We equip reception halls and science centres with interactive robots, each set up for one customer's site. We need a dual-arm humanoid torso on a stand that greets visitors, waves and shakes hands.

1. Volume is 20 a year, at a middle price.
2. Each arm has seven axes and a five-fingered hand. The head turns at least 50° each way and nods, and the eyes and jaw move.
3. Reach from shoulder to fingertip is at least 650 mm. Each hand holds 0.3 kg with the arm straight and level.
4. Between greetings it waits for an eight-hour day with empty arms raised 45° forward. An arm goes from hanging to level within 2 s.
5. A visitor may put a hand in its grip. No fingertip may press harder than 15 N, even with a stalled drive.
6. With arms down it is at most 1.25 m tall. Its base fits in 400 x 400 mm and it weighs at most 25 kg.
7. It stands free on furniture we may not drill, and must not tip with both loaded arms stretched forward.
8. It runs from our 12 V, 300 W supply with an XT60 plug. Commands and picture go to a laptop by USB. The head carries our camera, 60 x 32 x 26 mm, with two M3 threads 40 mm apart.
9. An emergency stop, within reach of an operator behind it, cuts all drive power.
10. Each customer's colour shows on the arms and can be changed on site without opening an arm.
11. It works indoors, dry, at 10 to 35 °C. Our technician replaces any drive on site with hand tools within an hour.
12. The maker is a small robotics workshop with milling, turning, sheet metal, electronics assembly, and filament, resin and powder printers with 250 mm beds. Outside suppliers do moulding, casting, gear cutting, springs and coating.

## Design

**What the arm asks of the shoulder**

I lay the arm out with 296 mm from shoulder to elbow, 280 mm from elbow to wrist pitch and 184 mm of hand, which gives 760 mm of reach. Stretched out level, the empty arm is estimated to load the shoulder with 5.2 N m, to be checked on the first arm. The 0.3 kg load sits 0.646 m out and adds 0.3 x 9.81 x 0.646 = 1.9 N m, so the shoulder must hold 7.1 N m. The waiting pose asks 5.2 x sin 45° = 3.7 N m all day.

A 12 V bus servo of 85 kg cm, 62 x 34 x 47 mm, fits a human-sized shoulder. It is rated 2.7 N m continuous and 8.3 N m peak, so driving directly it would overheat in the waiting pose alone.

**Three to one inside the shoulder**

The servo turns 220°/s and the job needs 45°/s, so there is speed to trade for torque. An external spur pair with a 24-tooth pinion at module 0.8 needs a centre distance of 0.8 x (24 + 72) / 2 = 38.4 mm. With the servo laid back across the joint axis, its nose still reaches 38.4 + 17 = 55.4 mm from that axis, and the shell leaves about 51 mm. One mesh would also carry the whole load.

A coaxial planetary stage keeps the servo on the axis and adds only 14.5 mm beyond its face. The sun has 24 teeth, the four planets 12 each and the fixed ring 48, so the ratio is 1 + 48/24 = 3. At an assumed yield of 0.9 it gives 2.7 x 3 x 0.9 = 7.3 N m continuous, 22.4 N m peak and 73°/s. Each planet carries 2.7 / 0.0096 / 4 = 70 N at rated torque.

The gears are 42CrMo4, cut outside, and the carrier is 7075-T6, turned and milled in the workshop. The ring is a 48 mm hexagon that sits in a matching pocket of the printed shell. The pocket is 0.5 mm wider across the flats, and two crush ribs on each flat take up that room. The same stage serves pitch and side lift, so a robot has four.

A 40 x 52 x 7 bearing carries the yoke in pitch. In side lift the carrier's own 35 x 44 x 5 bearing supports the front cheek and a 15 x 24 x 5 bearing the rear. A torsion spring of 2.5 mm wire helps side lift at small angles. It has little left at 75°, so the drive is sized without it.

**Elbow, rolls and wrist**

Five 50 kg cm servos drive the rest of each arm, rated 1.6 N m continuous and 4.9 N m peak at 450°/s. With the loaded forearm level the elbow carries 9.81 x (0.5 x 0.14 + 0.22 x 0.35 + 0.3 x 0.35) = 2.5 N m, on estimated masses. Without the load it carries 1.4 N m. A geared elbow would hold the load all day, but it would thicken the joint and hang more mass on the shoulder, which has no torque to spare. So it holds the load only briefly; for longer holds the controller must roll the upper arm 60°, which leaves the elbow 2.5 x cos 60° = 1.25 N m.

Each roll joint turns on one 30 x 42 x 7 bearing kept by a snap ring. A hollow spigot lets the lead through.

**Fingers without motors in them**

A finger is 18 x 13 mm. The smallest suitable bus servo is 23 x 22 x 12 mm, so it can't go at the joints. Five micro servos lie in the forearm instead, one to a digit. Each has a spool that pulls one 0.6 mm line to close the digit and another to open it. A sixth, in the palm, swings the thumb.

The lines cross the wrist in sheaths, with a loop in the forearm that gives what the wrist takes. At stall the closing line pulls 0.23 / 0.005 = 46 N. In a full fist its lever at the last joint is 7.3 mm, so the end of a fingertip presses with 46 x 7.3 / 27 = 12.4 N before friction.

**A stand that isn't bolted down**

With one central column, clamp friction or a pin would have to stop the torso from turning when a visitor pulls a hand. Two columns 200 mm apart stop it by their spacing. They are 60 x 1.5 mm stainless tube, 688 mm long, and the right one carries the supply and USB leads inside. They are far stronger than the load needs: the pull that tips the robot bends each with at most (20.6 + 45 x 0.8) / 2 = 28 N m, or 28 / 3.9 = 7 MPa. Even four times that at the hole for the leads is far below the 205 MPa at which 304 yields. Ten M3 bolts clamp each column in the torso over 101 mm.

The base plate is 10 mm steel, 380 x 398 mm, and is the ballast at 0.38 x 0.398 x 0.01 x 7850 = 11.9 kg. It reaches further forward than back. Both loaded arms stretched forward, the head and the plate's offset make about 20.6 N m on 247 N of weight. That puts the centre of gravity 83 mm forward, and the front pads stand at 228 mm. With a plate of 8 mm and 360 x 340 mm, a forward pull of about 23 N at shoulder height would tip the robot in that pose; this one takes about 45 N.

**Fifty-four printed shapes**

Moulds for 54 plastic shapes can't pay at 20 robots a year. Filament printing in PETG needs no tools and stands warm servos better than PLA. The limb shells are printed on their parting faces, so the layers run along the limb. The upper-arm shells are 249.5 mm long, just within the bed. Shells are screwed, never glued, so that a drive can be reached. The customer's colour sits on a separate panel on each upper arm, held by three screws.

**Power, leads and stop**

The supply feeds a box at the back of the base through a short XT60 lead with a 20 A blade fuse. That lead is glued into the box's inlet, so that it can't be left out. Its latching stop button drops a 40 A relay, which cuts the 12 V that feeds every servo. Power climbs inside a column to a fused board in the chest, and three-wire leads run from servo to servo along each arm. A 40 mm fan cools each pitch servo. The camera has its own USB cable.

**Building and opening it**

The order is stand, torso, one arm from shoulder to hand, the other arm, neck and head, and last the chest cover. Each shoulder gear is assembled on the bench, and the servo's sun then slides in between the planets. Every lead is plugged before its shell closes. The finger lines are knotted in the fingertips once the hand is on the forearm.

**Check against the brief**

- Axes and head: met, with seven axes an arm, five digits a hand, ±60° of head turn, ±20° of nod, eyes that turn ±25° and a jaw that opens 12°.
- Reach: met, 760 mm.
- Load of 0.3 kg, arm level: not shown yet, even with the upper arm rolled for long holds. The shoulder stands at 7.1 of 7.3 N m. The elbow needs 2.5 N m against 1.6 continuous, which it holds only briefly, but 1.25 N m once the controller has rolled the upper arm 60°. The shoulder's 0.2 N m to spare rests on an estimated arm and an assumed yield, so a long hold must be tried on the first arm. If it fails, the arm must get lighter or the gear a higher ratio. Whether the fingers keep their grip is to be tested.
- Waiting pose: met on torque, 3.7 of 7.3 N m at the shoulder and 1.4 x sin 45° = 1.0 of 1.6 N m at the elbow. Servo temperature over eight hours at 35 °C is to be tested.
- Hanging to level: met, 90 / 73 = 1.2 s, or 1.6 s if the arm's weight slows the drive to 73 x (1 - 5.2 / 22.4) = 56°/s. Speeding up at most 0.4 kg m² with the 9.0 - 5.2 = 3.8 N m to spare adds about 0.1 s.
- Fingertip force: missed at full drive torque. A finger's own drive gives 12.4 N at the very end, but 46 x 7.3 / 20 = 16.8 N on the pad 20 mm from the joint, before friction. A stalled wrist pushes a straight finger with 4.9 / 0.184 = 27 N. So the finger drives are limited to 80 % of their torque, which leaves 16.8 x 0.8 = 13.4 N, and the wrist drives to 40 %. With 0.36 N m for the weight of the loaded hand, the wrist then presses with (4.9 x 0.4 + 0.36) / 0.184 = 12.6 N. The tip of a finger bent 30° at each joint stands only 137 mm ahead of the wrist, where the same torque gives 2.32 / 0.137 = 17 N, and the thumb can stand nearer still, so the wrist needs a lower limit there. That limit and those for the elbow, the rolls and the shoulder of a bent arm depend on the pose and are still to be set by test.
- Height and base: met, 1.14 m with the head tipped back, and 380 x 398 mm.
- Mass: not shown, estimated at 24.6 kg with the prints at 0.8 g/cm³ and 0.3 kg of leads. Only 0.4 kg is left to 25 kg, so the rest, with the second relay and any shoulder brakes, must be weighed before the plate is cut. Above 25 kg the plate must get lighter and the tipping sum be redone.
- Tipping: met, with 145 mm in hand. A forward pull of about 247 x 0.145 / 0.8 = 45 N at shoulder height would still tip it in that pose, so staff must watch handshakes. A visitor can pull harder, so if a pull test shows that a handshake still tips it, it needs a clamp on the edge of the furniture, which the buyer must allow.
- Supply, USB and camera: met. The camera's seat takes 60 x 32 mm, with two M3 screws 40 mm apart. Holding both loaded arms takes at most 2 x (2.4 + 2.4 + 3) + 2.5 = 18.1 A. The fuses add up to 35 A, the supply gives 25 A and its leads to the chest are laid out for 20 A, so the controller must not load every axis at once. The 20 A fuse ahead of the inlet is there so that the leads don't depend on software.
- Emergency stop: missed. The button is within reach from behind, 44 mm in from the plate's back edge. It cuts all drive power while the relay is sound, but there is only one, so a welded contact would leave the power on. A second one must go in series, with both contacts checked at each start. Its place in the box, its leads and the circuit that checks the contacts have to be worked out. There are no brakes, so the arms sink when the button is pressed. How hard a loaded arm comes down on a hand must be measured, and shoulder pitch needs a brake with a hand release if that can hurt. There are only 5 mm behind the servo, so the shoulder housing must then grow.
- Colour: met. Three screws free a panel and the shell halves stay closed. With ribs alone under the panel, the arm would lie open while it is off, so the shell has a closed floor of 1.5 mm there.
- Drive change within an hour: to be tested.
- Dry rooms at 10 to 35 °C: not shown. PETG softens at about 80 °C and creeps below that, so the eight-hour test must include the shells round the servos. If they sag, they need more air or another plastic.
- Price: not costed; parts and hours must be priced before release.

Other weak spots remain. The printed bearing seats carry the arm's bending and need an endurance test. A stalled shoulder puts 22.4 N m into printed parts, so its torque is limited to 40 %. Even if the gears lose nothing, a straight arm then presses with 8.3 x 3 x 0.4 / 0.76 = 13.1 N, and 22.4 x 0.4 = 9.0 N m are left to hold the loaded one; a bent arm needs a lower limit. A descending arm still needs its holding torque, so the controller stops it as soon as the drive no longer has to hold it up; its weight then presses with at most 7.1 / 0.76 = 9.3 N. At full speed the elbow alone moves the fingertips at 7.85 x 0.464 = 3.6 m/s, so the controller limits the five smaller servos of each arm to 120°/s. That leaves 2.09 x 0.464 = 0.97 m/s, as fast as the shoulder moves a straight arm. Shoulder, elbow and wrist yaw together still reach 0.97 + 0.97 + 2.09 x 0.222 = 2.4 m/s, and whether a blow at that speed can hurt is to be measured. Shoulder pitch turns its servo 540°, more than one encoder turn, so the robot must be switched on with each arm between -30° and 90°. The lead to each arm hangs in an open loop behind the shoulder and can snag, so it needs a guard, which isn't in the model yet.

The model that follows has no second relay, no brake, no guards for the arm leads and no fused supply lead. I won't release it before that relay, its check, the guards and the fused lead are in, the controller has the rolled hold, the stop on contact and the limits on torque, speed and total current, the pull test and the other tests above are passed, and the sinking arm is measured and, if it can hurt, braked.

design.py (build123d, millimetres) builds the pieces and their assembly, and ends with product, the parts list, where each made piece names the folder of its shop programs. Part 1 of 4:

FILE: design.py
"""Printed humanoid torso with two seven-axis arms, tendon hands and a mask head, on a two-column stand."""
import math
from collections import defaultdict, namedtuple
from contextlib import contextmanager
from functools import cache

from build123d import *


X, Y, Z = Vector(1, 0, 0), Vector(0, 1, 0), Vector(0, 0, 1)
BOTH = (1, -1)
CUT, KEEP = Mode.SUBTRACT, Mode.INTERSECT
FAR = 400  # beyond any piece


def site(x, y, z, out=Z, along=None):
    """Where a screw, bearing or servo sits: its own z points along out, its own x along along."""
    return Plane(origin=(x, y, z), x_dir=along, z_dir=out)


def polar(radius, angle):
    return radius * math.cos(math.radians(angle)), radius * math.sin(math.radians(angle))


# ---------------------------------------------------------------- fits of the prints
WALL = 2.5
PUSH = 0.1  # a side, round servos and spigots
RUN = 0.5  # between links that move
PRESS = 0.08  # on the diameter of journals; shoulders and snap rings, not this, keep the bearings in place
SEAT_PLAY = 0.1  # on the diameter of a bearing that lies between two shells
LEAD_IN = 0.6

# ---------------------------------------------------------------- standard parts
Screw = namedtuple("Screw", "piece standard d length head_d head_h clear pilot")
SHELL_SCREW = Screw("Shell screw", "TAPPING 2.9x13", 2.9, 13, 5.5, 2.4, 3.3, 2.3)
FRAME_SCREW = Screw("Frame screw", "TAPPING 4.2x19", 4.2, 19, 8, 3.5, 4.6, 3.3)
BLOCK_SCREW = Screw("Block screw", "TAPPING 4.2x50", 4.2, 50, 8, 3.5, 4.6, 3.3)
SMALL_SCREW = Screw("Small screw", "TAPPING 2.2x6.5", 2.2, 6.5, 4.2, 1.8, 2.5, 1.7)
PIVOT_SCREW = Screw("Pivot screw", "TAPPING 2.2x16", 2.2, 16, 4.2, 1.8, 2.5, 1.7)
# Horn, yoke, spline and foot screws go into metal threads with medium thread locker
HORN_SCREW = Screw("Horn screw", "ISO7380 M3x6", 3, 6, 5.7, 1.65, 3.4, 3.4)
YOKE_SCREW = Screw("Yoke screw", "ISO4762 M3x10", 3, 10, 5.5, 3, 3.4, 3.4)
SPLINE_SCREW = Screw("Spline screw", "ISO7045 M2x5", 2, 5, 4, 1.6, 2.4, 2.4)
CLAMP_BOLT = Screw("Clamp bolt", "ISO4762 M3x25", 3, 25, 5.5, 3, 3.4, 3.4)
CROSS_BOLT = Screw("Cross bolt", "ISO4762 M6x90", 6, 90, 10, 6, 6.4, 6.4)
FOOT_SCREW = Screw("Foot screw", "ISO4762 M6x20", 6, 20, 10, 6, 6.6, 6.6)
RELAY_BOLT = Screw("Relay bolt", "ISO4762 M5x12", 5, 12, 8.5, 5, 5.3, 5.3)
SHELL_GRIP, FRAME_GRIP, HORN_GRIP, YOKE_GRIP, SPLINE_GRIP = 4, 7, 3, 6, 2  # plastic under the head
CLAMP_GRIP, CROSS_GRIP, FOOT_GRIP, BLOCK_GRIP, RELAY_GRIP = 20, 82, 12, 36, 5
BOSS_D = 9
WASHERED, WASHER_BORE, WASHER_D, WASHER_T = (CROSS_BOLT, FOOT_SCREW), 6.4, 12, 1.6
Nut = namedtuple("Nut", "piece standard d flats hexagon height")
CLAMP_NUT, CROSS_NUT = Nut("Clamp nut", "ISO10511 M3", 3, 5.5, 2.4, 4), Nut("Cross nut", "ISO7040 M6", 6, 10, 5.2, 7)  # self-locking
RELAY_NUT = Nut("Relay nut", "ISO7040 M5", 5, 8, 4.7, 6.2)
Bearing = namedtuple("Bearing", "piece bore outer width")
PITCH_BEARING = Bearing("Pitch bearing", 40, 52, 7)  # 6808
ROLL_BEARING = Bearing("Roll bearing", 30, 42, 7)  # 6806
LIFT_BEARING = Bearing("Lift bearing", 15, 24, 5)  # 6802
CARRIER_BEARING = Bearing("Carrier bearing", 35, 44, 5)  # 6707
PIN_D, PIN_L = 4, 12  # ISO 8734
SUN_WASHER = (3.2, 9, 0.8)  # ISO 7093 M3: bore, outside, thickness
SNAP_T, SNAP_W, SNAP_DEPTH, SNAP_COLLAR = 1.5, 2.3, 0.5, 0.1  # snap rings SW 30 and SW 40; the collar beyond the groove as a share of the bore

# Bus servos, about the middle of the case on the output's axis; the long end points to -x
Servo = namedtuple("Servo", "piece nose tail width height horn_d horn_face pcd", defaults=[None] * 3)
SHOULDER_SERVO = Servo("Shoulder servo", 17, 45, 34, 47)  # 85 kg cm, SM85 size; a sun gear takes the place of its horn
SERRATIONS, SERRATION_D, SERRATION_ROOT, SERRATION_L, SERRATION_COLLAR = 15, 7.6, 6.8, 4.5, 9  # its output, 15T x 7.6
ARM_SERVO = Servo("Arm servo", 10.1, 35.1, 24.7, 32, 20, 20, 14)  # 50 kg cm, STS3250 size
SHAFT_D, HORN_GAP = 6, 0.3
SOCKET_STEP_X, SOCKET_STEP_Z = -23, -7
TAIL_STOP_T, TAIL_SEAT = 3, 3.5  # the wall behind an arm servo's tail, and how far a seat laps each face there, short of the plugs' way
ARM_SOCKETS = [site(SOCKET_STEP_X, 5.6 * s, -12, -X, Y) for s in BOTH]  # Molex SPOX, 3 pins
SHOULDER_SOCKETS = [site(-22, s * SHOULDER_SERVO.width / 2, -12, Y * s, X) for s in BOTH]  # JST VH in, SPOX out
SPOX_MOUTH, VH_MOUTH = (10.3, 4.3, 4.7), (12.4, 9, 7.2)
# Micro bus servo (SCS0009 size), about the output's axis under its ears
MICRO_NOSE, MICRO_TAIL, MICRO_W, MICRO_DOWN, MICRO_UP = 6, 17.2, 12, 16, 6
MICRO_EAR, MICRO_EAR_T, MICRO_HOLES = 4.6, 1.6, (8.6, -19.8)
MICRO_COLLAR, SPLINE_TOP, SPLINE_D, HEX_HUB = 9, 12.2, 4, 6
SPLINE_HUB = MICRO_COLLAR + RUN  # where the driven piece begins
MICRO_LEAD = site(MICRO_NOSE, 0, 3 - MICRO_DOWN, X, Y)
FAN_S, FAN_T, FAN_P, FAN_HOLE, FAN_BORE, FAN_HUB, FAN_BLADES, FAN_STRUT = 40, 10, 32, 3.5, 37.4, 17, 7, 2
FAN_LEAD = site(10.5, FAN_S / 2 - 1, -FAN_T, -Z, X)
STOP_D, STOP_COLLAR, STOP_COLLAR_H, STOP_HEAD, STOP_HEAD_H, STOP_RISE = 22, 29.5, 11, 40, 19, 39
STOP_TRAVEL, STOP_NUT_H, STOP_NECK, STOP_DEEP, STOP_BLOCK = 5, 6, 13, 47, (20, 38)
RELAY_S, RELAY_H, RELAY_TAB, RELAY_TAB_T, BLADE, BLADE_PITCH = 28, 25, 23, 2, (6.3, 0.8, 11), 16.8  # mini ISO relay
INLET_BODY, USB_BODY, PANEL_EARS, PANEL_EAR_T, PANEL_DEEP = (16, 9), (13, 12), 25, 2, 14  # XT60E and USB-B
CAMERA, USB_C_MOUTH = (60, 32, 26), (8.8, 3, 7)
BUSH_D, BUSH_BORE, BUSH_L, BUSH_SQUEEZE = 7, 3.5, 8, 0.6  # rubber bush that grips a lead where it leaves a shell
TIE_WAY = (8.4, 13.4, 4)  # ring channel for a 2.5 mm cable tie: inner and outer diameter, width
BOARD_T, BOARD_HOLE = 1.6, 2.4
BUS_BOARD, BUS_BOARD_HOLES = (68, 62), [(x, y) for x in (-30, 30) for y in (-27, 27)]
HAND_BOARD, HAND_BOARD_HOLES = (40, 32), [(-16.5, -12.5), (-16.5, 12.5), (16.5, 0)]

# ---------------------------------------------------------------- shoulder gear, about its servo
# A greased planetary stage on each pitch and lift servo: the sun on the servo, the ring held by the shell, the carrier screwed to the yoke
MODULE, PRESSURE_ANGLE, THINNING = 0.8, 20, 0.04  # each tooth is thinned for backlash
SUN_TEETH, PLANET_TEETH, PLANETS, SHIFT = 24, 12, 4, 0.4  # the profile shift of planets and ring; the sun has as much less
RING_TEETH = SUN_TEETH + 2 * PLANET_TEETH
GEAR_RATIO, GEAR_YIELD = 1 + RING_TEETH / SUN_TEETH, 0.9
ORBIT_R = MODULE * (SUN_TEETH + PLANET_TEETH) / 2
PIN_ANGLES = [360 * k / PLANETS for k in range(PLANETS)]
GEAR_W, GEAR_PLAY, PLANET_BORE, SERRATION_PLAY, GEAR_CHAMFER = 5, 0.25, 4.03, 0.02, 0.3
THRUST_T, THRUST_BORE, THRUST_R = 0.3, 22, 3
RING_FLATS, RING_HEX_L, RING_SLEEVE, RING_BORE, RING_SHOULDER, RING_RELIEF = 48, 6.5, 47, 37.8, 41.6, 0.5
RING_CROWN, RING_CORNERS, RING_BEVEL = 52, 56, 1  # the hexagon is chamfered like a nut
CARRIER_FLANGE, CARRIER_FLANGE_T, CARRIER_NOSE, CARRIER_BORE = 37, 1.2, 2.5, 20
CARRIER_PCD, CARRIER_SCREWS, CARRIER_GRIP = 27, 8, 5
METAL_PRESS = 0.01  # on the diameter of the carrier's journal and pin holes, and of the ring's bearing seat
CARRIER_L = CARRIER_FLANGE_T + CARRIER_BEARING.width + CARRIER_NOSE
RING_SEAT = GEAR_W + 2 * GEAR_PLAY + CARRIER_FLANGE_T
RING_L = RING_SEAT + CARRIER_BEARING.width
THRUST_Z = SHOULDER_SERVO.height / 2
RING_Z = THRUST_Z + THRUST_T
GEAR_Z = RING_Z + GEAR_PLAY
CARRIER_Z = GEAR_Z + GEAR_W + GEAR_PLAY
CARRIER_FACE = CARRIER_Z + CARRIER_L
GEAR_BOSS_D = 61
RING_ROOM, CRUSH, CRUSH_RIB_D, CRUSH_RIB_OFFSET = 0.5, 0.1, 2, 10  # across the flats of the ring's pocket; two ribs on each flat take up the room

# ---------------------------------------------------------------- stand
PAD_D, PAD_H = 20, 5
PLATE_W, PLATE_BACK, PLATE_FRONT, PLATE_T, PLATE_R = 380, -150, 248, 10, 20
DECK = PAD_H + PLATE_T
COLUMN_D, COLUMN_WALL, COLUMN_L, COLUMN_X = 60, 1.5, 688, 100
FOOT_D, FOOT_H, FOOT_PCD, CROSS_Z = 132, 38, 104, 29
DUCT_D, DUCT_Z = 18, 13  # cable way into the column
FOOT_SITES = [site(*polar(FOOT_PCD / 2, a), FOOT_GRIP) for a in (45, 135, 225, 315)]
FOOT_BOLT = site(CROSS_GRIP / 2, 0, CROSS_Z, X)
BOX_AT, BOX_W, BOX_D, BOX_H, BOX_WALL = (COLUMN_X, -106), 112, 76, 68, 5  # stop box
BOX_SITES = [site(s * (BOX_W / 2 + 8), 0, FOOT_GRIP) for s in BOTH]
STOP_SITE = site(0, 0, BOX_H, Z, Y)
INLET_SITE, USB_SITE = site(33, -BOX_D / 2, 48, -Y, X), site(-6, -BOX_D / 2, DUCT_Z, -Y, X)
RELAY_SITE = site(-34, BOX_WALL - BOX_D / 2, 50, Y, X)
RELAY_FIXING = site(*(RELAY_SITE.origin + Y * (RELAY_TAB_T - RELAY_GRIP) - Z * RELAY_TAB), -Y)
PLATE_HOLES = [(x + s.origin.X, y + s.origin.Y) for (x, y), sites in (((COLUMN_X, 0), FOOT_SITES), ((-COLUMN_X, 0), FOOT_SITES), (BOX_AT, BOX_SITES)) for s in sites]

# ---------------------------------------------------------------- torso, about the middle of the shoulder axis
SHOULDER_Z, SHOULDER_X, SEAM_X = 794, 210, 160
TORSO_R, GIRDLE_X, CAP_X, CLAMP_GAP = 47, 74, 40, 1
MOUTH_Z, SOCKET_TOP = -192, -58
COLUMN_TOP = DECK + COLUMN_L - SHOULDER_Z
SOCKET_ROWS = [(MOUTH_Z, 62, 138, 25), (-150, 49, 137, 28), (-108, 25, 135, 31), (-80, 0, 133, 33), (-68, -28, 132, 33), (-61, -30, 128, 30), (SOCKET_TOP, -30, 122, 26)]  # z, inner x, outer x, half of the flats
CLAMP_SITES = [site(COLUMN_X + CLAMP_GRIP / 2, 38 * s, MOUTH_Z + 10 + 25 * k, X) for s in BOTH for k in range(5)]
SPINE_SITES = [site(CLAMP_GRIP / 2, 22 * s, 27, X) for s in BOTH]
CAP_SITES = [site(58, 33 * s, FRAME_GRIP + CLAMP_GAP) for s in BOTH]
STUB, STUB_COLLAR, STUB_COLLAR_T, STUB_BORE = 40, 48, 4, 28  # square spigot of the shoulder housing
CHEST_X, CHEST_BACK, CHEST_Z = 37, -38, (-68, 2)  # room of the bus board
CHEST_SITES = [site(44 * s, TORSO_R + SHELL_GRIP, z, Y) for s in BOTH for z in (-60, -30)]
BUS_BOARD_SITE = site(0, CHEST_BACK + 5, -33, Y, -X)
LOOP_BUSH = site(COLUMN_X - 7, 1 - TORSO_R, -73, -Y)
NECK_HOLE, NECK_HOLE_D = site(0, 0, 0), 12
BLOCK_W, BLOCK_EAR_X, PIVOT_Y, PIVOT_Z = 104, 30, -76, 8
BLOCK_SIDE = [(-TORSO_R, -48), (-87, -48), (-87, -22), (-97, 8), (-90, 28), (-66, 30), (-54, 16), (-54, -10), (-TORSO_R, -10)]
BLOCK_SITES = [site(43 * s, -TORSO_R - BLOCK_GRIP, z, -Y) for s in BOTH for z in (-40, -25)]
NECK_BOLT = site(-CROSS_GRIP / 2, PIVOT_Y, PIVOT_Z, -X)
TOE_ANGLE = 63  # a screw through the toe of each neck plate
TOE_SITES = [site(12.5 * s, *polar(TORSO_R + FRAME_GRIP, TOE_ANGLE), Y.rotate(Axis.X, TOE_ANGLE)) for s in BOTH]

# ---------------------------------------------------------------- neck, in the torso's frame
NECK_X, NECK_HUB_D, NECK_TOP_Z = (4, 21), 30, 124
NECK_SIDE = [(-88, 16), (-62, 49), (-45, 73), (-31, 98), (-19, NECK_TOP_Z), (19, NECK_TOP_Z), (14, 106), (14, 88), (19, 70), (28, 54), (29, 41), (22, 30), (-50, 12), (-72, -2)]
NECK_WINDOW = [(-54, 39), (-38, 68), (-24, 96), (-14, 117), (12, 117), (9, 105), (9, 87), (14, 68), (20, 56), (-16, 51)]
NECK_STRUTS = [((12, 106), (-30, 82)), ((12, 84), (-52, 44)), ((12, 88), (-20, 112)), ((20, 57), (-28, 94)), ((6, 52), (-10, 80)), ((-8, 50), (-38, 72)), ((-34, 42), (-34, 76))]
STRUT_W, TENON = 3.2, ((7, 18), (-12, 14), 13)
TENON_SITES = [site(12.5 * s, TENON[1][0] - SHELL_GRIP, NECK_TOP_Z + 7, -Y) for s in BOTH]
TURN_AT, TURN_TILT = (0, 10, 176), 32
# Neck housing, about the turn axis (z) at its underside; y is forward
NECK_HOUSING = (26, -29, 47, 78)  # half width, back, front, height
NOD_Y, NOD_Z, NOD_ROOM_D = 52, 62, 54
TURN_BEARING = site(0, 0, WALL)
NECK_SEAT, NECK_SPIGOT, NECK_SPIGOT_L = -11, 24, 10  # square spigot of the neck hub
SPIGOT_SITES = [site(*(way * (NECK_SPIGOT / 2 + SHELL_GRIP) + Z * (NECK_SEAT - NECK_SPIGOT_L / 2)), way) for way in (X, Y)]
TURN_SERVO = site(0, 0, WALL + ROLL_BEARING.width + SNAP_T + ARM_SERVO.horn_face, -Z, -Y)
NOD_SERVO = site(0, NOD_Y, NOD_Z, X, Y)
NECK_BUSH = site(-8, 2, NECK_HOUSING[3] + 1)
NECK_HOUSING_SITES = [site(SHELL_GRIP, y, z, X) for y, z in ((-18, 22), (-18, 70), (30, 6.5))]

# ---------------------------------------------------------------- head, about the nod axis; y forward, z up
UPRIGHT, NOD_HORN = site(0, 0, 0, Y, Z), site(0, 0, 0, X, Y.rotate(Axis.X, -TURN_TILT))
# Rows of a skin: place along it, two sides, two other sides, fullness (2 is an ellipse)
MASK_ROWS = [(z, -w, w, back, front, 2.3) for z, w, back, front in (
    (-99, 11, 24, 47), (-90, 27, -3, 58), (-73, 43, -29, 63), (-48, 56, -51, 69), (-23, 64, -65, 81), (2, 68, -75, 94),
    (22, 69, -77, 89), (52, 70, -82, 100), (82, 67, -77, 101), (107, 57, -59, 91), (125, 40, -31, 71), (136, 14, 3, 39))]
NOSE_ROWS = [(-26, -9, 9, 78, 90, 2), (-18, -17, 17, 78, 106, 2), (-4, -13, 13, 82, 108, 2), (14, -8, 8, 84, 100, 2), (36, -6, 6, 88, 95, 2)]
MASK_RIM = [(18, 150), (11, 77), (2, 42), (-17, -3), (-24, -40), (-5, -70), (34, -104)]
MOUTH_LINE, JAW_TOP = -45, [(120, -46), (25, -46), (-40, -60)]
RIB_X, RIB_Z = 11, 76
MASK_TIE = site(RIB_X - 3.4, 22, RIB_Z + 10, -Y)
EYE_D, EYE_X, EYE_Y, EYE_Z, EYE_FLAT = 26, 31, 71, 25, 10
SHELF_Z, FRAME_T = EYE_Z + EYE_FLAT + SPLINE_HUB, 5
SHELF = [(57, 14), (55, 48), (44, 73), (35, 80)]
CHEEK_SIDE = [(-13, 6), (-10, -12), (17, -45), (34, -45), (45, -12), (45, SHELF_Z + 1), (14, SHELF_Z + 1)]
EYE_SERVOS = [site(EYE_X * s, EYE_Y, SHELF_Z, -Z, X * s) for s in BOTH]
JAW_Y, JAW_Z = 25, -31
JAW_SERVO = site(ARM_SERVO.horn_face + FRAME_T, JAW_Y, JAW_Z, X, -Z)
JAW_X = JAW_SERVO.origin.X + SPLINE_HUB
JAW_ARM_T, JAW_SLIP = SPLINE_TOP - SPLINE_HUB + SPLINE_GRIP, 3
JAW_PIVOT = site(-JAW_X - JAW_ARM_T - 0.3, JAW_Y, JAW_Z, -X)
MASK_SITES = [site(x * s, 45 - SHELL_GRIP, z, -Y) for s in BOTH for x, z in ((47, 56), (36, -3))]
HEAD_BOARD_SITE = site(0, 36, SHELF_Z + FRAME_T + 4, Z, Y)
CAMERA_SITE = site(0, 101, 68, Y, X)
CAMERA_SCREWS = [site(20 * s, CAMERA_SITE.origin.Y - YOKE_GRIP, 76, -Y) for s in BOTH]

# ---------------------------------------------------------------- shoulder housing: x outward along the pitch axis, z backward
HOUSING_ROWS = [(x, -r, r, -front, r, 2) for x, r, front in ((GIRDLE_X + 1, 35, 46), (88, 43, 54), (100, 47, 56), (120, 52, 56), (140, 54, 55), (SEAM_X - RUN, 54, 54))]  # the front covers the servo's tail
PITCH_SEAT = site(SEAM_X - RUN - WALL, 0, 0, -X)
PITCH_CARRIER_X = SEAM_X - 13.5
PITCH_SERVO = site(PITCH_CARRIER_X - CARRIER_FACE, 0, 0, X, Z)
FAN_LEAN = 10
FAN_SITE = site(118, 0, 55, Z.rotate(Axis.Y, -FAN_LEAN), Y)  # the fan's outer face
HOUSING_SITES = [site(x, y * s, SHELL_GRIP) for s in BOTH for x, y in ((138.5, 45), (90, 33))]
WELL_NOTCH, WELL_LIP = 6.4, 15  # the inner screws' wells open sideways from this height over the seat, where their rim would feather

# ---------------------------------------------------------------- right arm: x along the limb, y forward, z outward
YOKE_BACK = SEAM_X - SHOULDER_X
YOKE_PROFILE = [(54, YOKE_BACK), (55, -35), (53.5, -15), (50, 0), (44, 15), (34, 28)]
CAP_HALF, CAP_R, HOOD_Z = 35, 41, -8
CHEEK_Y, CHEEK_D, CHEEK_OUT = CAP_HALF + RUN, 62, 50
DRUM_D, DRUM_Y, ARBOR_D, ARBOR_Y = 50, -49, 39, -63
LIFT_SERVO = site(0, CHEEK_Y - CARRIER_FACE, 0, Y, -X)
LIFT_SEAT = site(0, -CHEEK_Y - WALL, 0, -Y)
POST_X, POST_D, POST_Y, BRACKET_T, AXLE_END = 41, 24, -39, 7, -31
AXLE_BUSH = site(0, ARBOR_Y - 4, 0, -Y)
BRACKET_SITES = [site(POST_X, POST_Y - SHELL_GRIP, 5.5 * s, -Y) for s in BOTH]
SPRING_WIRE, SPRING_R, SPRING_PITCH, SPRING_TURNS, SPRING_LEG, SPRING_Y = 2.5, 22, 2.8, 3, 27, -51.3
STUD_R, STUD_D = 34, 9  # the spring's fixed leg bears here
SPRING_SLACK = 95  # side lift at which the spring is free
ARM_OFFSET, ROLL_X, ELBOW_X = 10, 70, 296
CAP_ROWS = [(-40, -11, 11, -8, 8, 2.2), (-36, -22, 22, -19, 19, 2.4), (-28, -30, 30, -29, 29, 2.7), (-15, -35, 35, -37, 37, 3),
            (0, -36, 36, -40, 42, 3), (30, -36, 37, -37, 51, 2.9), (ROLL_X - RUN, -39, 42, -29, 49, 2.6)]
CAP_HALF_SITES = [site(x, -SHELL_GRIP, z, -Y) for x, z in ((-27, 14), (-8, 29), (-8, -29), (55, 39), (55, -21))]
HUB_FLANGE, HUB_FLANGE_X, HUB_BORE, HUB_NECK_D, HUB_NECK = 44, (61, 66), 20.6, 27, 10
HUB_REACH = WALL + ROLL_BEARING.width + HUB_NECK  # from a roll seam to the horn
UPPER_ROWS = [(x, back, front, -z, z, n) for x, back, front, z, n in (
    (ROLL_X, -39, 42, 39, 2.6), (100, -45, 43, 40, 2.6), (130, -50, 42, 39, 2.7), (160, -50, 38, 37, 2.7), (200, -46, 30, 33, 2.7),
    (230, -41, 23, 29, 2.8), (260, -36, 21, 26, 3), (277, -31, 22, 24, 3.2), (ELBOW_X - 2, -23, 23, 22, 3.5))]
ROLL_SERVO = site(ROLL_X + HUB_REACH + ARM_SERVO.horn_face, 0, 0, -X, Y)
ELBOW_SERVO = site(ELBOW_X, 0, 0, Z, X)
ELBOW_D, ELBOW_DRUM_Z, ELBOW_SEAT_Z, ELBOW_SWEEP_D = 47, 34, 24, 88
UPPER_SITES = [site(x, SHELL_GRIP, z, Y) for x, z in ((77, -28), (90, 19), (140, 15), (140, -27), (240, 12), (240, -19), (ELBOW_X + 17, 0))]
PANEL_EDGES = ([(ROLL_X - 2, 31), (100, 32), (130, 31), (160, 27), (200, 19), (235, 11), (270, 9)],
               [(270, -23), (235, -27), (200, -31), (160, -33), (130, -31), (100, -26), (ROLL_X - 2, -24)])
PANEL_RIMS, PANEL_BEVEL, PANEL_FLOOR = (6, 9), 0.7, 1.5  # height of each edge above the seat, the slope below it, and the shell's floor under the seat
PANEL_SEAT = site(ROLL_X, 0, 25.5, Z.rotate(Axis.Y, 2), X.rotate(Axis.Y, 2))
PANEL_SITES = [Plane(PANEL_SEAT.location * Pos(x, y, SHELL_GRIP)) for x, y in ((40, 20), (40, -15), (186, -8))]

# Elbow fork and forearm, about the elbow axis
TWIST_X, WRIST_X, WRIST_LINK = 53, 242, 38
FORK_ROWS = [(-22, -34, 4, -15, 15, 2.4), (-10, -40, 18, -23, 23, 2.5), (5, -45, 26, -28, 28, 2.6), (30, -49, 29, -29, 29, 2.7), (TWIST_X - RUN, -48, 30, -29, 29, 2.7)]
FORK_GAP = [(0, -25.5), (-20, -32.5), (-60, -42), (-60, 70), (31, 70), (25, -2)]
ELBOW_POST = (40, 3, 25)
ELBOW_BUSH, FORK_BUSH = site(224, 20, 0, X + Y * 0.7), site(32, 21, 0, Y - X)  # the lead crosses the elbow outside
ARM_TIE, WRIST_BUSH = site(110, -8, -18, X), site(224, -17.5, -14.5, X)
ELBOW_BRACKET_SITES = [site(ELBOW_POST[0], ELBOW_POST[1] + 5.5 * s, ELBOW_POST[2] + SHELL_GRIP) for s in BOTH]
FOREARM_ROWS = [(x, back, front, -z, z, n) for x, back, front, z, n in (
    (TWIST_X, -48, 30, 29, 2.7), (100, -43, 28, 28, 3), (140, -36, 29, 26, 3.6), (180, -31, 29, 24, 4.2), (215, -29, 28, 23, 4.5), (WRIST_X + 1, -27, 27, 23, 4.5))]
TWIST_SERVO = site(TWIST_X + HUB_REACH + ARM_SERVO.horn_face, 0, 0, -X, Y)
YAW_SERVO = site(WRIST_X, 0, 0, Z, X)
YAW_SEATS = [(ARM_SERVO.height / 2, 22, 10), (SOCKET_STEP_Z, -22, 4)]  # z of the servo's face, z in the shell's wall, width; the lower seat stands between the two leads
FOREARM_SITES = [site(x, y, SHELL_GRIP) for x, y in ((66, -38), (84, 21), (126, -28), (219, -22.5), (219, 22.5))]
FOREARM_WINDOWS = [(98, -28, 17, 15), (98, 24, 17, 12), (160, -2, 21, 21), (196, 13, 20, 15), (196, -13, 20, 15)]  # x, y, length, width
BED_X, BED_HALF, BED_Z, BED_WALL, RAIL_Y, RAIL_Z = (129.5, 203), 25, (-2, 3), 4, (18.8, 24.2), 9.5
BED_SITES = [site(x, y, BED_Z[0] + 2) for x, y in ((153, 0), (199.5, 21.5), (199.5, -21.5))]
HAND_BOARD_SITE = site(128, -2, -20.5, Z, X)
SPOOL_D, TENDON_D = 13, 0.6
SPOOL_CORES, SPOOL_GROOVES = (9.4, 6.8), (11, 13.2)  # flexor, extensor: the first cuts the corner of each joint, and so has the longer stroke
SPOOL_Y = 12.3  # one two-way tendon spool to each digit
SPOOL_SERVOS = {"thumb": site(190, -SPOOL_Y, BED_Z[1], Z, X), "index": site(145, -SPOOL_Y, BED_Z[1], Z, -X), "middle": site(177, 0, BED_Z[1], Z, -X),
                "ring": site(145, SPOOL_Y, BED_Z[1], Z, -X), "little": site(190, SPOOL_Y, BED_Z[1], Z, X)}  # one servo to a digit
SIDE_GUIDE, MID_GUIDE, GUIDE_HOLE = (141, 21.5, 11.2), (141, 3, 15), 2.4
# Each tendon sheath leaves the bed toward the elbow and crosses over in a loop, which gives what the wrist takes
SHEATH_D, SHEATH_START, SHEATH_END = 3, (131, SPOOL_Y, 14.5), (20, 15, 15.5)
LOOP_X, SHEATH_RUN, SHEATH_SLOT, TENDON_YIELD = 102, (21.3, 15.7), (14.6, 18.2), 0.6

# Hand, about the wrist pitch axis; z is its back
HAND_ROWS = [(-14, -37, 31, -13, 14, 3), (-6, -43, 35, -18, 18, 3.4), (10, -46, 38, -21, 21, 3.8), (35, -46, 41, -21, 20, 3.8), (60, -45, 44, -18, 15, 3.8), (82, -43, 45, -11, 9, 3.8)]
FLEX_SERVO = site(0, 0, 0, Y, -X)
HEEL_NOTCH, PALM_Z, KNUCKLE_WALL, DRIVER_WAY, HOOK_T, HOOK_W = 13, -8, 62, 21, 3.5, 24
KNUCKLES = {"index": (86, 33), "middle": (89, 12), "ring": (88, -9), "little": (82, -31)}
FINGER_SPLAY = -6
THUMB_AXIS, THUMB_HUB, THUMB_HUB_D, THUMB_JOURNAL = (38, 26, PALM_Z), 13, 13, 8
THUMB_SERVO = site(THUMB_AXIS[0] + SPLINE_HUB, *THUMB_AXIS[1:], -X, Y)
THUMB_REACH = 26
PALM_SITES = [site(x, y, PALM_Z - SHELL_GRIP, -Z) for x, y in ((18, -34), (15, 30), (54, -37), (62, 1.5))]
FINGER_W, FINGER_H, TONGUE_W, FINGER_PLAY, TENDON_R, TENDON_HOLE = 18, 13, 7.4, 0.3, 4, 2
FINGER_HEEL = FINGER_H / 2 + 1  # from a pivot back to the face on which the straight finger stops
PIVOT_SITE, THUMB_KNUCKLE = site(0, FINGER_W / 2 - 1.7, 0, Y), site(THUMB_REACH, 0, SPLINE_HUB + THUMB_HUB / 2)
PHALANGES, KNOT_X = (40, 28, 27), 13
ROOT_X, ROOT_W = (10.5, 14), 13  # T-shaped root of a knuckle
FIST, TENDON_EYE = 70, FINGER_H / 2 + RUN
FLEXOR_CHORD = 2 * (polar(TENDON_EYE, FIST / 2)[0] - polar(TENDON_R, FIST / 2)[1])  # across one joint of the fist
FLEXOR_R = (SPOOL_CORES[0] + TENDON_D) / 2
SPOOL_RATIO = round(math.degrees(len(PHALANGES) * (2 * TENDON_EYE - FLEXOR_CHORD) / FLEXOR_R) / FIST, 2)
SPOOL_GAIN = TENDON_YIELD * TENDON_R / FLEXOR_R  # at one joint of a straight finger, after eyes and sheath

RANGES = {"shoulder pitch": (-30, 150), "shoulder lift": (0, 75), "arm roll": (-70, 70), "elbow": (0, 95), "forearm roll": (-90, 90),
          "wrist yaw": (-20, 20), "wrist pitch": (-40, 40), "thumb swing": (25, 95), "thumb": (0, FIST), "finger": (0, FIST)}
POSE = {1: {"shoulder pitch": 34, "shoulder lift": 16, "arm roll": 27, "elbow": 2, "forearm roll": -33, "wrist yaw": -11, "wrist pitch": 6, "thumb swing": 65, "thumb": 16, "finger": 27},
        -1: {"shoulder pitch": 47, "shoulder lift": 29.5, "arm roll": 27, "elbow": 14.5, "forearm roll": 0, "wrist yaw": 6, "wrist pitch": 4, "thumb swing": 90, "thumb": 14, "finger": 13}}


# ================================================================ features that many pieces share
def span(half):
    return -half, half


def block(xs, ys, zs, mode=Mode.ADD, on=(Plane.XY,)):
    """A box between two x, two y and two z, on each site."""
    with Locations(*on), Locations(Vector(*(sum(pair) / 2 for pair in (xs, ys, zs)))):
        Box(*(abs(b - a) for a, b in (xs, ys, zs)), mode=mode)


def rod(d, zs, mode=Mode.ADD, on=(Plane.XY,)):
    """A cylinder between two z, on each site."""
    with Locations(*on), Locations((0, 0, sum(zs) / 2)):
        Cylinder(d / 2, abs(zs[1] - zs[0]), mode=mode)


def outline(points, radius=0):
    with BuildSketch(mode=Mode.PRIVATE) as sketch:
        with BuildLine():
            Polyline(*points, close=True)
        make_face()
        if radius:
            fillet(sketch.vertices(), radius)
    return sketch.face()


def slab(points, zs, mode=Mode.ADD, on=Plane.XY, radius=0):
    """An outline with rounded corners, extruded between two heights above a plane."""
    extrude(on.offset(zs[0]) * outline(points, radius), zs[1] - zs[0], dir=on.z_dir, mode=mode)


def corners(xs, ys):
    return [(xs[0], ys[0]), (xs[1], ys[0]), (xs[1], ys[1]), (xs[0], ys[1])]


def hexagon(flats, start=0):
    return [polar(flats / math.sqrt(3), start + 60 * k) for k in range(6)]


def turned(profile, mode=Mode.ADD, on=(Plane.XY,)):
    """A profile of (diameter, z), revolved about each site's axis."""
    points = [(0, profile[0][1]), *((d / 2, z) for d, z in profile), (0, profile[-1][1])]
    solid = Solid.revolve(Plane.XZ * outline(points), 360, Axis.Z)
    with Locations(*on):
        add(solid, mode=mode)


def section(x, y0, y1, z0, z1, fullness):
    """A closed curve across x, between an ellipse and a rectangle."""
    points = []
    for k in range(20):
        c, s = polar(1, 225 + 18 * k)
        r = (abs(c) ** fullness + abs(s) ** fullness) ** (-1 / fullness)
        points.append(Vector(x, (y0 + y1 + (y1 - y0) * r * c) / 2, (z0 + z1 + (z1 - z0) * r * s) / 2))
    return Wire(Edge.make_spline(points, periodic=True, parameters=list(range(21))))


def even(rows):
    """Rows at even steps, on curves that pass through the given ones and never overshoot them."""
    steps = [math.hypot(b[0] - a[0], max(abs(v - u) for u, v in zip(a[1:5], b[1:5]))) for a, b in zip(rows, rows[1:])]
    rates = [[(v - u) / h for u, v in zip(a, b)] for a, b, h in zip(rows, rows[1:], steps)]
    slopes = [rates[0], *([2 * p * q / (p + q) if p * q > 0 else 0 for p, q in zip(a, b)] for a, b in zip(rates, rates[1:])), rates[-1]]
    count = max(round(sum(steps) / 16), 8)
    for i in range(count):
        s, k = i * sum(steps) / (count - 1), 0
        while k < len(steps) - 1 and s > steps[k]:
            s, k = s - steps[k], k + 1
        t, h = s / steps[k], steps[k]
        yield [(1 + 2 * t) * (1 - t) ** 2 * a + t * (1 - t) ** 2 * h * p + t * t * (3 - 2 * t) * b + t * t * (t - 1) * h * q
               for a, b, p, q in zip(rows[k], rows[k + 1], slopes[k], slopes[k + 1])]


def skin(rows, wall=0, ends=(0, 0), on=Plane.XY):
    """A smooth solid lofted through rows; with a wall, the room inside it, which stops short of each end by ends."""
    first, last = rows[0][0], rows[-1][0]
    stretch = (last - first - sum(ends)) / (last - first)
    rows = [(first + ends[0] + (x - first) * stretch, y0 + wall, y1 - wall, z0 + wall, z1 - wall, n) for x, y0, y1, z0, z1, n in rows]
    return Solid.make_loft([on * section(*row) for row in even(rows)])


def within(parent, sites):
    """Sites of a bought unit, in the frame of the piece that carries it."""
    return [Plane(parent.location * s.location) for s in sites]


def screw_holes(screw, sites, grip, above=60):
    """Counterbore, clearance hole and pilot hole under each screw's head."""
    head, seat = (WASHER_D + 0.6, -WASHER_T) if screw in WASHERED else (screw.head_d + 0.9, 0)
    pilot = [(screw.pilot, -grip), (screw.pilot, -screw.length - 1)] if screw.pilot < screw.clear else []
    turned([(head, above), (head, seat), (screw.clear, seat), (screw.clear, -grip), *pilot], CUT, sites)


def bosses(sites):
    """Taken out of a shell's room, these leave a web from each screw to the nearest wall."""
    for s in sites:
        across = X.cross(s.z_dir)
        block((-BOSS_D / 2, FAR), span(BOSS_D / 2), span(FAR), CUT, [site(*s.origin, s.z_dir, across * math.copysign(1, across.dot(s.origin)))])


def pilot_holes(screw, sites):
    rod(screw.pilot, (-screw.length - 0.8, 0), CUT, sites)


def nut_sites(sites, grip):
    return [Plane(s.origin - s.z_dir * grip, s.x_dir, -s.z_dir) for s in sites]


def bolt_holes(bolt, nut, sites, grip, above=60):
    """Holes for through bolts, each with a hexagon pocket that holds its nut."""
    screw_holes(bolt, sites, grip, above)
    for pocket in nut_sites(sites, grip):
        slab(hexagon(nut.flats + 0.3), (0, above), CUT, pocket)


def horn_sites(servo, at, grip, idler=False):
    """The four screws on a servo's horn, or on its idler."""
    way = -1 if idler else 1
    return within(at, [site(*polar(servo.pcd / 2, 45 + 90 * k), way * (servo.horn_face + grip), Z * way) for k in range(4)])


def servo_pocket(servo, at):
    """The nest of a servo's case, with room for its horn and its plugs."""
    block((-servo.tail - PUSH, servo.nose + PUSH), span(servo.width / 2 + PUSH), span(servo.height / 2 + PUSH), CUT, [at])
    if servo is ARM_SERVO:
        rod(servo.horn_d + 2, (0, servo.horn_face + 1), CUT, [at])
        block((-servo.tail - 3, SOCKET_STEP_X), span(servo.width / 2 - 1), (-servo.height / 2 - PUSH, SOCKET_STEP_Z), CUT, [at])


def crush_ribs(at, across, offsets, zs):
    """Ribs with a lead-in on six sides of a pocket; across is the width between their crests."""
    ribs = [at.location * Rot(0, 0, 30 + 60 * k) * Pos((across + CRUSH_RIB_D) / 2, y) for k in range(6) for y in offsets]
    turned([(CRUSH_RIB_D / 2, zs[0]), (CRUSH_RIB_D, zs[0] + 1), (CRUSH_RIB_D, zs[1])], on=ribs)


def ring_pocket(at, start=THRUST_Z - PUSH, split=True):
    """The ribbed hexagon that keeps a ring gear from turning, the seat that centres its sleeve, and the lip that keeps it and its bearing in."""
    mouth, lip, seat = RING_Z + RING_HEX_L + 3 * PUSH, RING_Z + RING_L + PUSH, RING_SLEEVE + (SEAT_PLAY if split else RING_ROOM)
    slab(hexagon(RING_FLATS + RING_ROOM), (start, mouth), CUT, at)
    crush_ribs(at, RING_FLATS - CRUSH, [s * CRUSH_RIB_OFFSET for s in BOTH], (RING_Z, mouth))
    turned([(seat, RING_Z), (seat, lip), (RING_SHOULDER, lip), (RING_SHOULDER, CARRIER_FACE + 1)], CUT, [at])
    if not split:
        crush_ribs(at, RING_SLEEVE, [0], (mouth, lip))  # these only centre: the thin sleeve must stay round for its bearing


def carrier_sites(at, grip=CARRIER_GRIP):
    """The screws on a planet carrier's face, between its pins."""
    return within(at, [site(*polar(CARRIER_PCD / 2, 360 * (k + 0.5) / CARRIER_SCREWS), CARRIER_FACE + grip) for k in range(CARRIER_SCREWS)])


def serration(play=0):
    """The outline of a shoulder servo's splined output, with a tooth on x."""
    corners_of_tooth = ((SERRATION_ROOT, -0.4), (SERRATION_D, -0.1), (SERRATION_D, 0.1), (SERRATION_ROOT, 0.4))
    return [polar((d + play) / 2, 360 * (k + share) / SERRATIONS) for k in range(SERRATIONS) for d, share in corners_of_tooth]


def nose_band(at, ys, thick=WALL, wide=12):
    """A band round an arm servo's nose, which keeps it in a nest that is open at that end."""
    slab(corners((-22, ARM_SERVO.nose + thick), ys), span(wide / 2), on=at, radius=4)


def tail_seat(at, face, wall, wide):
    """An angle with a lead-in that grows from a shell's wall and takes one edge of an arm servo's tail, against sliding and rocking."""
    way = math.copysign(1, face)
    x, z = -ARM_SERVO.tail - PUSH, face + way * PUSH
    back, front, lip = x - TAIL_STOP_T, x + TAIL_SEAT, z - way * TAIL_SEAT
    side = [(back, wall), (front, wall), (front, z), (x, z), (x, lip + way * LEAD_IN), (x - LEAD_IN, lip), (back, lip)]
    slab(side, span(wide / 2), on=within(at, [Plane.XZ])[0])


def ear_sites(at):
    return within(at, [site(x, 0, MICRO_EAR_T) for x in MICRO_HOLES])


def micro_windows(sites):
    """A window for each micro servo's case, and pilot holes for its ears."""
    block((-MICRO_TAIL - 0.2, MICRO_NOSE + 0.2), span(MICRO_W / 2 + 0.2), (-MICRO_DOWN, 0), CUT, sites)
    pilot_holes(SMALL_SCREW, [ear for s in sites for ear in ear_sites(s)])


def spline_screw_site(at):
    return at.offset(SPLINE_TOP + SPLINE_GRIP)


def hub_socket(at=Plane.XY, above=30):
    """The pocket in which a micro servo's hexagon hub drives, and the hole for its screw."""
    slab(hexagon(HEX_HUB + 2 * PUSH, 30), (SPLINE_HUB, SPLINE_TOP), CUT, at)
    screw_holes(SPLINE_SCREW, [spline_screw_site(at)], SPLINE_GRIP, above)


def bearing_seat(bearing, at, beyond=WALL + 1):
    """A groove for the outer ring, between two lips that touch that ring only."""
    lip, seat, w = bearing.outer - 3, bearing.outer + SEAT_PLAY, bearing.width
    turned([(lip, -WALL - 1), (lip, 0), (seat, 0), (seat, w + PUSH), (lip, w + PUSH), (lip, w + beyond)], CUT, [at])


def journal(bearing, at, behind, snap=False):
    """A shoulder for the inner ring, the journal that it is pressed on and, where the bearing takes a tilting moment, a groove for a snap ring."""
    d, w = bearing.bore + PRESS, bearing.width
    profile = [(bearing.bore + 2.6, -behind), (bearing.bore + 2.6, 0), (d, 0)]
    if snap:
        groove, flank = bearing.bore - 2 * SNAP_DEPTH, w + SNAP_T + PUSH
        profile += [(d, w), (groove, w), (groove, flank), (groove + 0.6, flank), (bearing.bore - PUSH, flank + 0.5)]
        d, w = bearing.bore - PUSH, flank + SNAP_COLLAR * bearing.bore
    turned([*profile, (d, w - LEAD_IN), (d - 2 * LEAD_IN, w)], on=[at])


def roll_seat(seam):
    return site(seam + WALL, 0, 0, X)


def roll_spigot(seam, start, window):
    """The hollow spigot of a roll joint: journal, neck with a window for the lead, and pad for the horn."""
    pad = seam + HUB_REACH
    journal(ROLL_BEARING, roll_seat(seam), WALL + 5, snap=True)
    rod(HUB_NECK_D, (seam, pad), on=[Plane.YZ])
    rod(HUB_BORE, (start, pad - HORN_GRIP), CUT, [Plane.YZ])
    block((pad - HUB_NECK + 1, pad - HORN_GRIP), span(8), (0, window * HUB_NECK_D), CUT)
    block((pad - HUB_NECK + 1, pad), span(HUB_NECK_D), (window * 9, window * HUB_NECK_D), CUT)
    rod(HORN_SCREW.clear, (-HORN_GRIP, 0), CUT, horn_sites(ARM_SERVO, site(pad + ARM_SERVO.horn_face, 0, 0, -X, Y), HORN_GRIP))


def tie_way(at):
    """A channel that leads a cable tie under a bar of the print and round the lead that lies on it."""
    inner, outer, wide = TIE_WAY
    with Locations(at):
        add(Solid.revolve(Plane.XZ * outline(corners((inner / 2, outer / 2), span(wide / 2))), 360, Axis.Z), mode=CUT)


def board_sites(at, holes):
    return within(at, [site(x, y, BOARD_T) for x, y in holes])


def half(whole, plane, keep):
    with BuildPart() as piece:
        add(whole)
        split(bisect_by=plane, keep=keep)
    return piece.part


def mirrored(right, about=Plane.XY):
    with BuildPart() as left:
        add(right)
        mirror(about=about, mode=Mode.REPLACE)
    return left.part


# ================================================================ bought parts
def make_screw(screw):
    tapping, capped = screw.standard.startswith("TAPPING"), screw.standard.startswith("ISO4762")
    tip = (0.2 * screw.d, 0.8 * screw.d) if tapping else (0.77 * screw.d, 0.12 * screw.d)
    crown = (0.9, 0.9) if capped else (0.6, 0.4)
    with BuildPart() as part:
        turned([(tip[0], -screw.length), (screw.d, tip[1] - screw.length), (screw.d, 0), (screw.head_d, 0),
                (screw.head_d, crown[1] * screw.head_h), (crown[0] * screw.head_d, screw.head_h)])
        recess = (0.45 * screw.head_h, screw.head_h)
        if tapping or screw is SPLINE_SCREW:
            block(span(0.4 * screw.d), span(0.1 * screw.d), recess, CUT, [Plane.XY, site(0, 0, 0, Z, Y)])
        else:
            slab([polar(0.42 * screw.d, 60 * k) for k in range(6)], recess, CUT)
    return part.part


def make_nut(nut):
    with BuildPart() as part:
        slab(hexagon(nut.flats), (0, nut.hexagon))
        turned([(0.94 * nut.flats, nut.hexagon), (0.8 * nut.flats, nut.height)])
        rod(nut.d, (0, nut.height), CUT)
    return part.part


def make_washer(bore=WASHER_BORE, outside=WASHER_D, thick=WASHER_T):
    with BuildPart() as washer:
        rod(outside, (0, thick))
        rod(bore, (0, thick), CUT)
    return washer.part


def make_planet_pin():
    with BuildPart() as pin:
        turned([(PIN_D - 0.6, 0), (PIN_D, 0.3), (PIN_D, PIN_L - 0.6), (PIN_D - 0.3, PIN_L)])
    return pin.part


def make_ring(bearing, inner):
    race = bearing.bore + 0.32 * (bearing.outer - bearing.bore)
    with BuildPart() as ring:
        rod(race if inner else bearing.outer, (0, bearing.width))
        rod(bearing.bore if inner else race + 0.1, (0, bearing.width), CUT)
        chamfer(ring.edges().filter_by(GeomType.CIRCLE), 0.2)
    return ring.part


def make_snap_ring(bearing):
    groove = bearing.bore - 2 * SNAP_DEPTH
    with BuildPart() as ring:
        rod(groove + 2 * SNAP_W, (0, SNAP_T))
        rod(groove, (0, SNAP_T), CUT)
        block((0, FAR), span(1.5), (0, SNAP_T), CUT)
    return ring.part


def make_servo_case(servo):
    top = servo.height / 2
    with BuildPart() as case:
        slab(corners((-servo.tail, servo.nose), span(servo.width / 2)), span(top), radius=2)
        rod(SHAFT_D + 0.1, (top - 4, top), CUT, [Plane.XY, site(0, 0, 0, -Z)])
        if servo is ARM_SERVO:
            block((-FAR, SOCKET_STEP_X), span(FAR), (-FAR, SOCKET_STEP_Z), CUT)
        sockets = zip(ARM_SOCKETS, (SPOX_MOUTH, SPOX_MOUTH)) if servo is ARM_SERVO else zip(SHOULDER_SOCKETS, (VH_MOUTH, SPOX_MOUTH))
        for socket, (wide, high, deep) in sockets:
            block(span(wide / 2), span(high / 2), (-deep, 0), CUT, [socket])
    return case.part


def make_servo_horn(servo):
    top = servo.height / 2
    with BuildPart() as horn:
        turned([(SHAFT_D, top - 3.9), (SHAFT_D, top + HORN_GAP), (servo.horn_d, top + HORN_GAP), (servo.horn_d, servo.horn_face)])
        rod(HORN_SCREW.d, (top + HORN_GAP - servo.horn_face, 0), CUT, horn_sites(servo, Plane.XY, 0))
    return horn.part


def make_shoulder_output():
    end = GEAR_Z + SERRATION_L
    with BuildPart() as output:
        turned([(SHAFT_D, THRUST_Z - 3.9), (SHAFT_D, THRUST_Z + HORN_GAP), (SERRATION_COLLAR, THRUST_Z + HORN_GAP), (SERRATION_COLLAR, GEAR_Z)])
        slab(serration(), (GEAR_Z, end))
        rod(HORN_SCREW.d, (end - HORN_SCREW.length, end), CUT)
    return output.part


def make_micro_case():
    with BuildPart() as case:
        slab(corners((-MICRO_TAIL, MICRO_NOSE), span(MICRO_W / 2)), (-MICRO_DOWN, MICRO_UP), radius=0.6)
        block((-MICRO_TAIL - MICRO_EAR, MICRO_NOSE + MICRO_EAR), span(MICRO_W / 2), (0, MICRO_EAR_T))
        rod(SMALL_SCREW.d + 0.1, (-MICRO_EAR_T, 0), CUT, ear_sites(Plane.XY))
        rod(MICRO_W - 0.6, (MICRO_UP, MICRO_COLLAR))
        rod(SPLINE_D + 0.1, (MICRO_UP, MICRO_COLLAR), CUT)
    return case.part


def make_micro_output():
    with BuildPart() as output:
        rod(SPLINE_D, (MICRO_UP + 0.1, SPLINE_TOP))
        slab(hexagon(HEX_HUB, 30), (SPLINE_HUB, SPLINE_TOP))
        chamfer(output.edges().group_by(Axis.Z)[-1], 0.3)
        rod(SPLINE_SCREW.d, (SPLINE_TOP - 4.5, SPLINE_TOP), CUT)
    return output.part

def fan_sites(at):
    return within(at, [site(x, y, -FAN_T + SHELL_GRIP + 3) for x in span(FAN_P / 2) for y in span(FAN_P / 2)])


def make_fan_frame():
    with BuildPart() as frame:
        slab(corners(span(FAN_S / 2), span(FAN_S / 2)), (-FAN_T, 0), radius=3)
        rod(FAN_BORE, (-FAN_T, 0), CUT)
        rod(FAN_HUB, (-FAN_STRUT, 0))
        block(span(FAN_BORE / 2 + 0.3), span(1.3), (-FAN_STRUT, 0), on=[site(0, 0, 0, Z, X + Y * s) for s in BOTH])
        turned([(6, 3), (6, 0), (FAN_HOLE, 0), (FAN_HOLE, -FAN_T)], CUT, fan_sites(Plane.XY))
    return frame.part


def make_fan_rotor():
    with BuildPart() as rotor:
        rod(FAN_HUB, (0.5 - FAN_T, -FAN_STRUT - 0.1))
        with PolarLocations(FAN_BORE / 3, FAN_BLADES), Locations(Location((0, 0, -6), (32, 0, 0))):
            Box(10, 9, 0.9)
    return rotor.part


def make_stop_body():
    with BuildPart() as body:
        turned([(STOP_D, -STOP_NECK), (STOP_D, 0), (STOP_COLLAR, 0), (STOP_COLLAR, STOP_COLLAR_H - 1), (STOP_COLLAR - 2, STOP_COLLAR_H)])
        rod(STOP_D - 3.8, (1, STOP_COLLAR_H), CUT)
    return body.part


def make_stop_head():
    with BuildPart() as head:
        rod(STOP_HEAD, (STOP_RISE - STOP_HEAD_H, STOP_RISE))
        fillet(head.edges().group_by(Axis.Z)[-1], STOP_HEAD_H / 2)
        rod(STOP_D - 4, (1 + STOP_TRAVEL, STOP_RISE - STOP_HEAD_H))
    return head.part


def make_stop_nut():
    with BuildPart() as nut:
        slab([polar(STOP_COLLAR / 2, 30 * k) for k in range(12)], (-WALL - STOP_NUT_H, -WALL))
        rod(STOP_D, span(FAR), CUT)
    return nut.part


def make_stop_contacts():
    with BuildPart() as contacts:
        slab(corners(span(STOP_COLLAR / 2), span(STOP_COLLAR / 2)), (-STOP_NECK - 6, -STOP_NECK), radius=2)
        block(span(STOP_BLOCK[0] / 2), span(STOP_BLOCK[1] / 2), (-STOP_DEEP, -STOP_NECK - 6))
    return contacts.part


def make_relay():
    wide, thick, long = BLADE
    with BuildPart() as relay:
        slab(corners(span(RELAY_S / 2), span(RELAY_S / 2)), (0, RELAY_H), radius=2)
        slab(corners(span(8), (0, RELAY_TAB + 7)), (0, RELAY_TAB_T), radius=4)
        rod(RELAY_BOLT.clear, (0, RELAY_TAB_T), CUT, [site(0, RELAY_TAB, 0)])
        with Locations((0, 0, RELAY_H + long / 2)), PolarLocations(BLADE_PITCH / 2, 4):
            Box(thick, wide, long)
    return relay.part


def panel_sites(at):
    return within(at, [site(x, 0, PANEL_EAR_T) for x in span(PANEL_EARS / 2)])


def make_panel_socket(size):
    wide, high = size
    with BuildPart() as socket:
        slab(corners(span(PANEL_EARS / 2 + 4), span(8)), (0, PANEL_EAR_T), radius=4)
        block(span(wide / 2), span(high / 2), (-PANEL_DEEP, 0))
        block(span(wide / 2 - 1), span(high / 2 - 1), (-6, PANEL_EAR_T), CUT)
        rod(SMALL_SCREW.clear, (-PANEL_EAR_T, 0), CUT, panel_sites(Plane.XY))
        if size is INLET_BODY:
            rod(3.5, (-6, 0), on=[site(x, 0, 0) for x in span(3.6)])
        else:
            block(span(2.8), span(1.6), (-6, 0))
    return socket.part


def camera_threads():
    return [CAMERA_SITE.to_local_coords(s.origin - s.z_dir * YOKE_GRIP) for s in CAMERA_SCREWS]


def make_camera():
    wide, high, deep = CAMERA
    with BuildPart() as camera:
        slab(corners(span(wide / 2), span(high / 2)), (0, deep), radius=5)
        fillet(camera.edges().group_by(Axis.Z)[-1], 2)
        turned([(8, deep - 3), (16, deep)], CUT)
        block(span(USB_C_MOUTH[0] / 2), span(USB_C_MOUTH[1] / 2), (0, USB_C_MOUTH[2]), CUT)  # USB-C socket
        rod(YOKE_SCREW.d, (0, 6), CUT, [site(*p) for p in camera_threads()])
    return camera.part


def make_pad():
    with BuildPart() as pad:
        turned([(0.84 * PAD_D, -PAD_H), (PAD_D, 0)])
    return pad.part


def make_bush():
    with BuildPart() as bush:
        rod(BUSH_D + BUSH_SQUEEZE, (-BUSH_L, 0))
        chamfer(bush.edges().filter_by(GeomType.CIRCLE), LEAD_IN)
        rod(BUSH_BORE, (-BUSH_L, 0), CUT)
    return bush.part


def bare_board(size, holes):
    with BuildPart() as board:
        block(span(size[0] / 2), span(size[1] / 2), (0, BOARD_T))
        rod(BOARD_HOLE, (-BOARD_T, 0), CUT, board_sites(Plane.XY, holes))
    return board.part


def make_bus_board():
    return bare_board(BUS_BOARD, BUS_BOARD_HOLES)


def make_hand_board():
    return bare_board(HAND_BOARD, HAND_BOARD_HOLES)


# ================================================================ stand
def make_base_plate():
    with BuildPart() as plate:
        slab(corners(span(PLATE_W / 2), (PLATE_BACK, PLATE_FRONT)), (0, PLATE_T), radius=PLATE_R)
        rod(FOOT_SCREW.d, (0, PLATE_T), CUT, [site(x, y, 0) for x, y in PLATE_HOLES])
    return plate.part


def make_column():
    with BuildPart() as column:
        rod(COLUMN_D, (0, COLUMN_L))
        rod(COLUMN_D - 2 * COLUMN_WALL, (0, COLUMN_L), CUT)
        rod(CROSS_BOLT.clear, (-CROSS_GRIP, 0), CUT, [FOOT_BOLT])
        rod(DUCT_D, (0, COLUMN_D), CUT, [site(0, 0, DUCT_Z, -Y)])
    return column.part


def make_column_foot():
    bore = COLUMN_D + 2 * PUSH  # 60 mm tube
    with BuildPart() as foot:
        rod(FOOT_D, (0, FOOT_H))
        fillet(foot.edges().group_by(Axis.Z)[-1], 5)
        turned([(bore, 0), (bore, FOOT_H - 1), (bore + 2, FOOT_H)], CUT)
        slab([(-9, 0), (9, 0), (9, DUCT_Z + 5), (0, DUCT_Z + 14), (-9, DUCT_Z + 5)], (0, FOOT_D), CUT, Plane.XZ)  # cable tunnel
        block(span(CLAMP_GAP), (-FAR, 0), span(FAR), CUT)  # the cross bolt draws this slit shut
        screw_holes(FOOT_SCREW, FOOT_SITES, FOOT_GRIP)
        bolt_holes(CROSS_BOLT, CROSS_NUT, [FOOT_BOLT], CROSS_GRIP)
    return foot.part


def make_stop_box():
    with BuildPart() as box:
        slab(corners(span(BOX_W / 2), span(BOX_D / 2)), (0, BOX_H), radius=6)
        chamfer(box.edges().group_by(Axis.Z)[-1], 1)
        slab(corners(span(BOX_W / 2 + 17), span(10)), (0, FOOT_GRIP), radius=6)
        slab(corners(span(BOX_W / 2 - BOX_WALL), span(BOX_D / 2 - BOX_WALL)), (0, BOX_H - WALL), CUT, radius=3)
        rod(STOP_D + 0.3, span(WALL), CUT, [STOP_SITE])  # 22 mm panel hole
        for at, (wide, high) in ((INLET_SITE, INLET_BODY), (USB_SITE, USB_BODY)):
            block(span(wide / 2 + 0.2), span(high / 2 + 0.2), (-6, 0), CUT, [at])
            pilot_holes(SMALL_SCREW, panel_sites(at))
        block(span(9), (0, BOX_D), (0, DUCT_Z + 7), CUT)
        screw_holes(RELAY_BOLT, [RELAY_FIXING], RELAY_GRIP)
        screw_holes(FOOT_SCREW, BOX_SITES, FOOT_GRIP)
    return box.part


# ================================================================ torso
@cache
def socket_blank():
    """The flared, eight-sided socket round the right column, before it is parted."""
    with BuildPart() as socket:
        rings = []
        for z, inner, outer, flat in SOCKET_ROWS:
            deep = TORSO_R - 0.2 if z < -65 else flat + 14
            side = [(outer, flat), (outer - 26, deep), (inner + 26, deep), (inner, flat)]
            rings.append(Plane.XY.offset(z) * outline(side + [(x, -y) for x, y in reversed(side)], 18))
        loft(rings, ruled=True)
        chamfer(socket.edges().group_by(Axis.Z)[0], 2.5)
    return socket.part
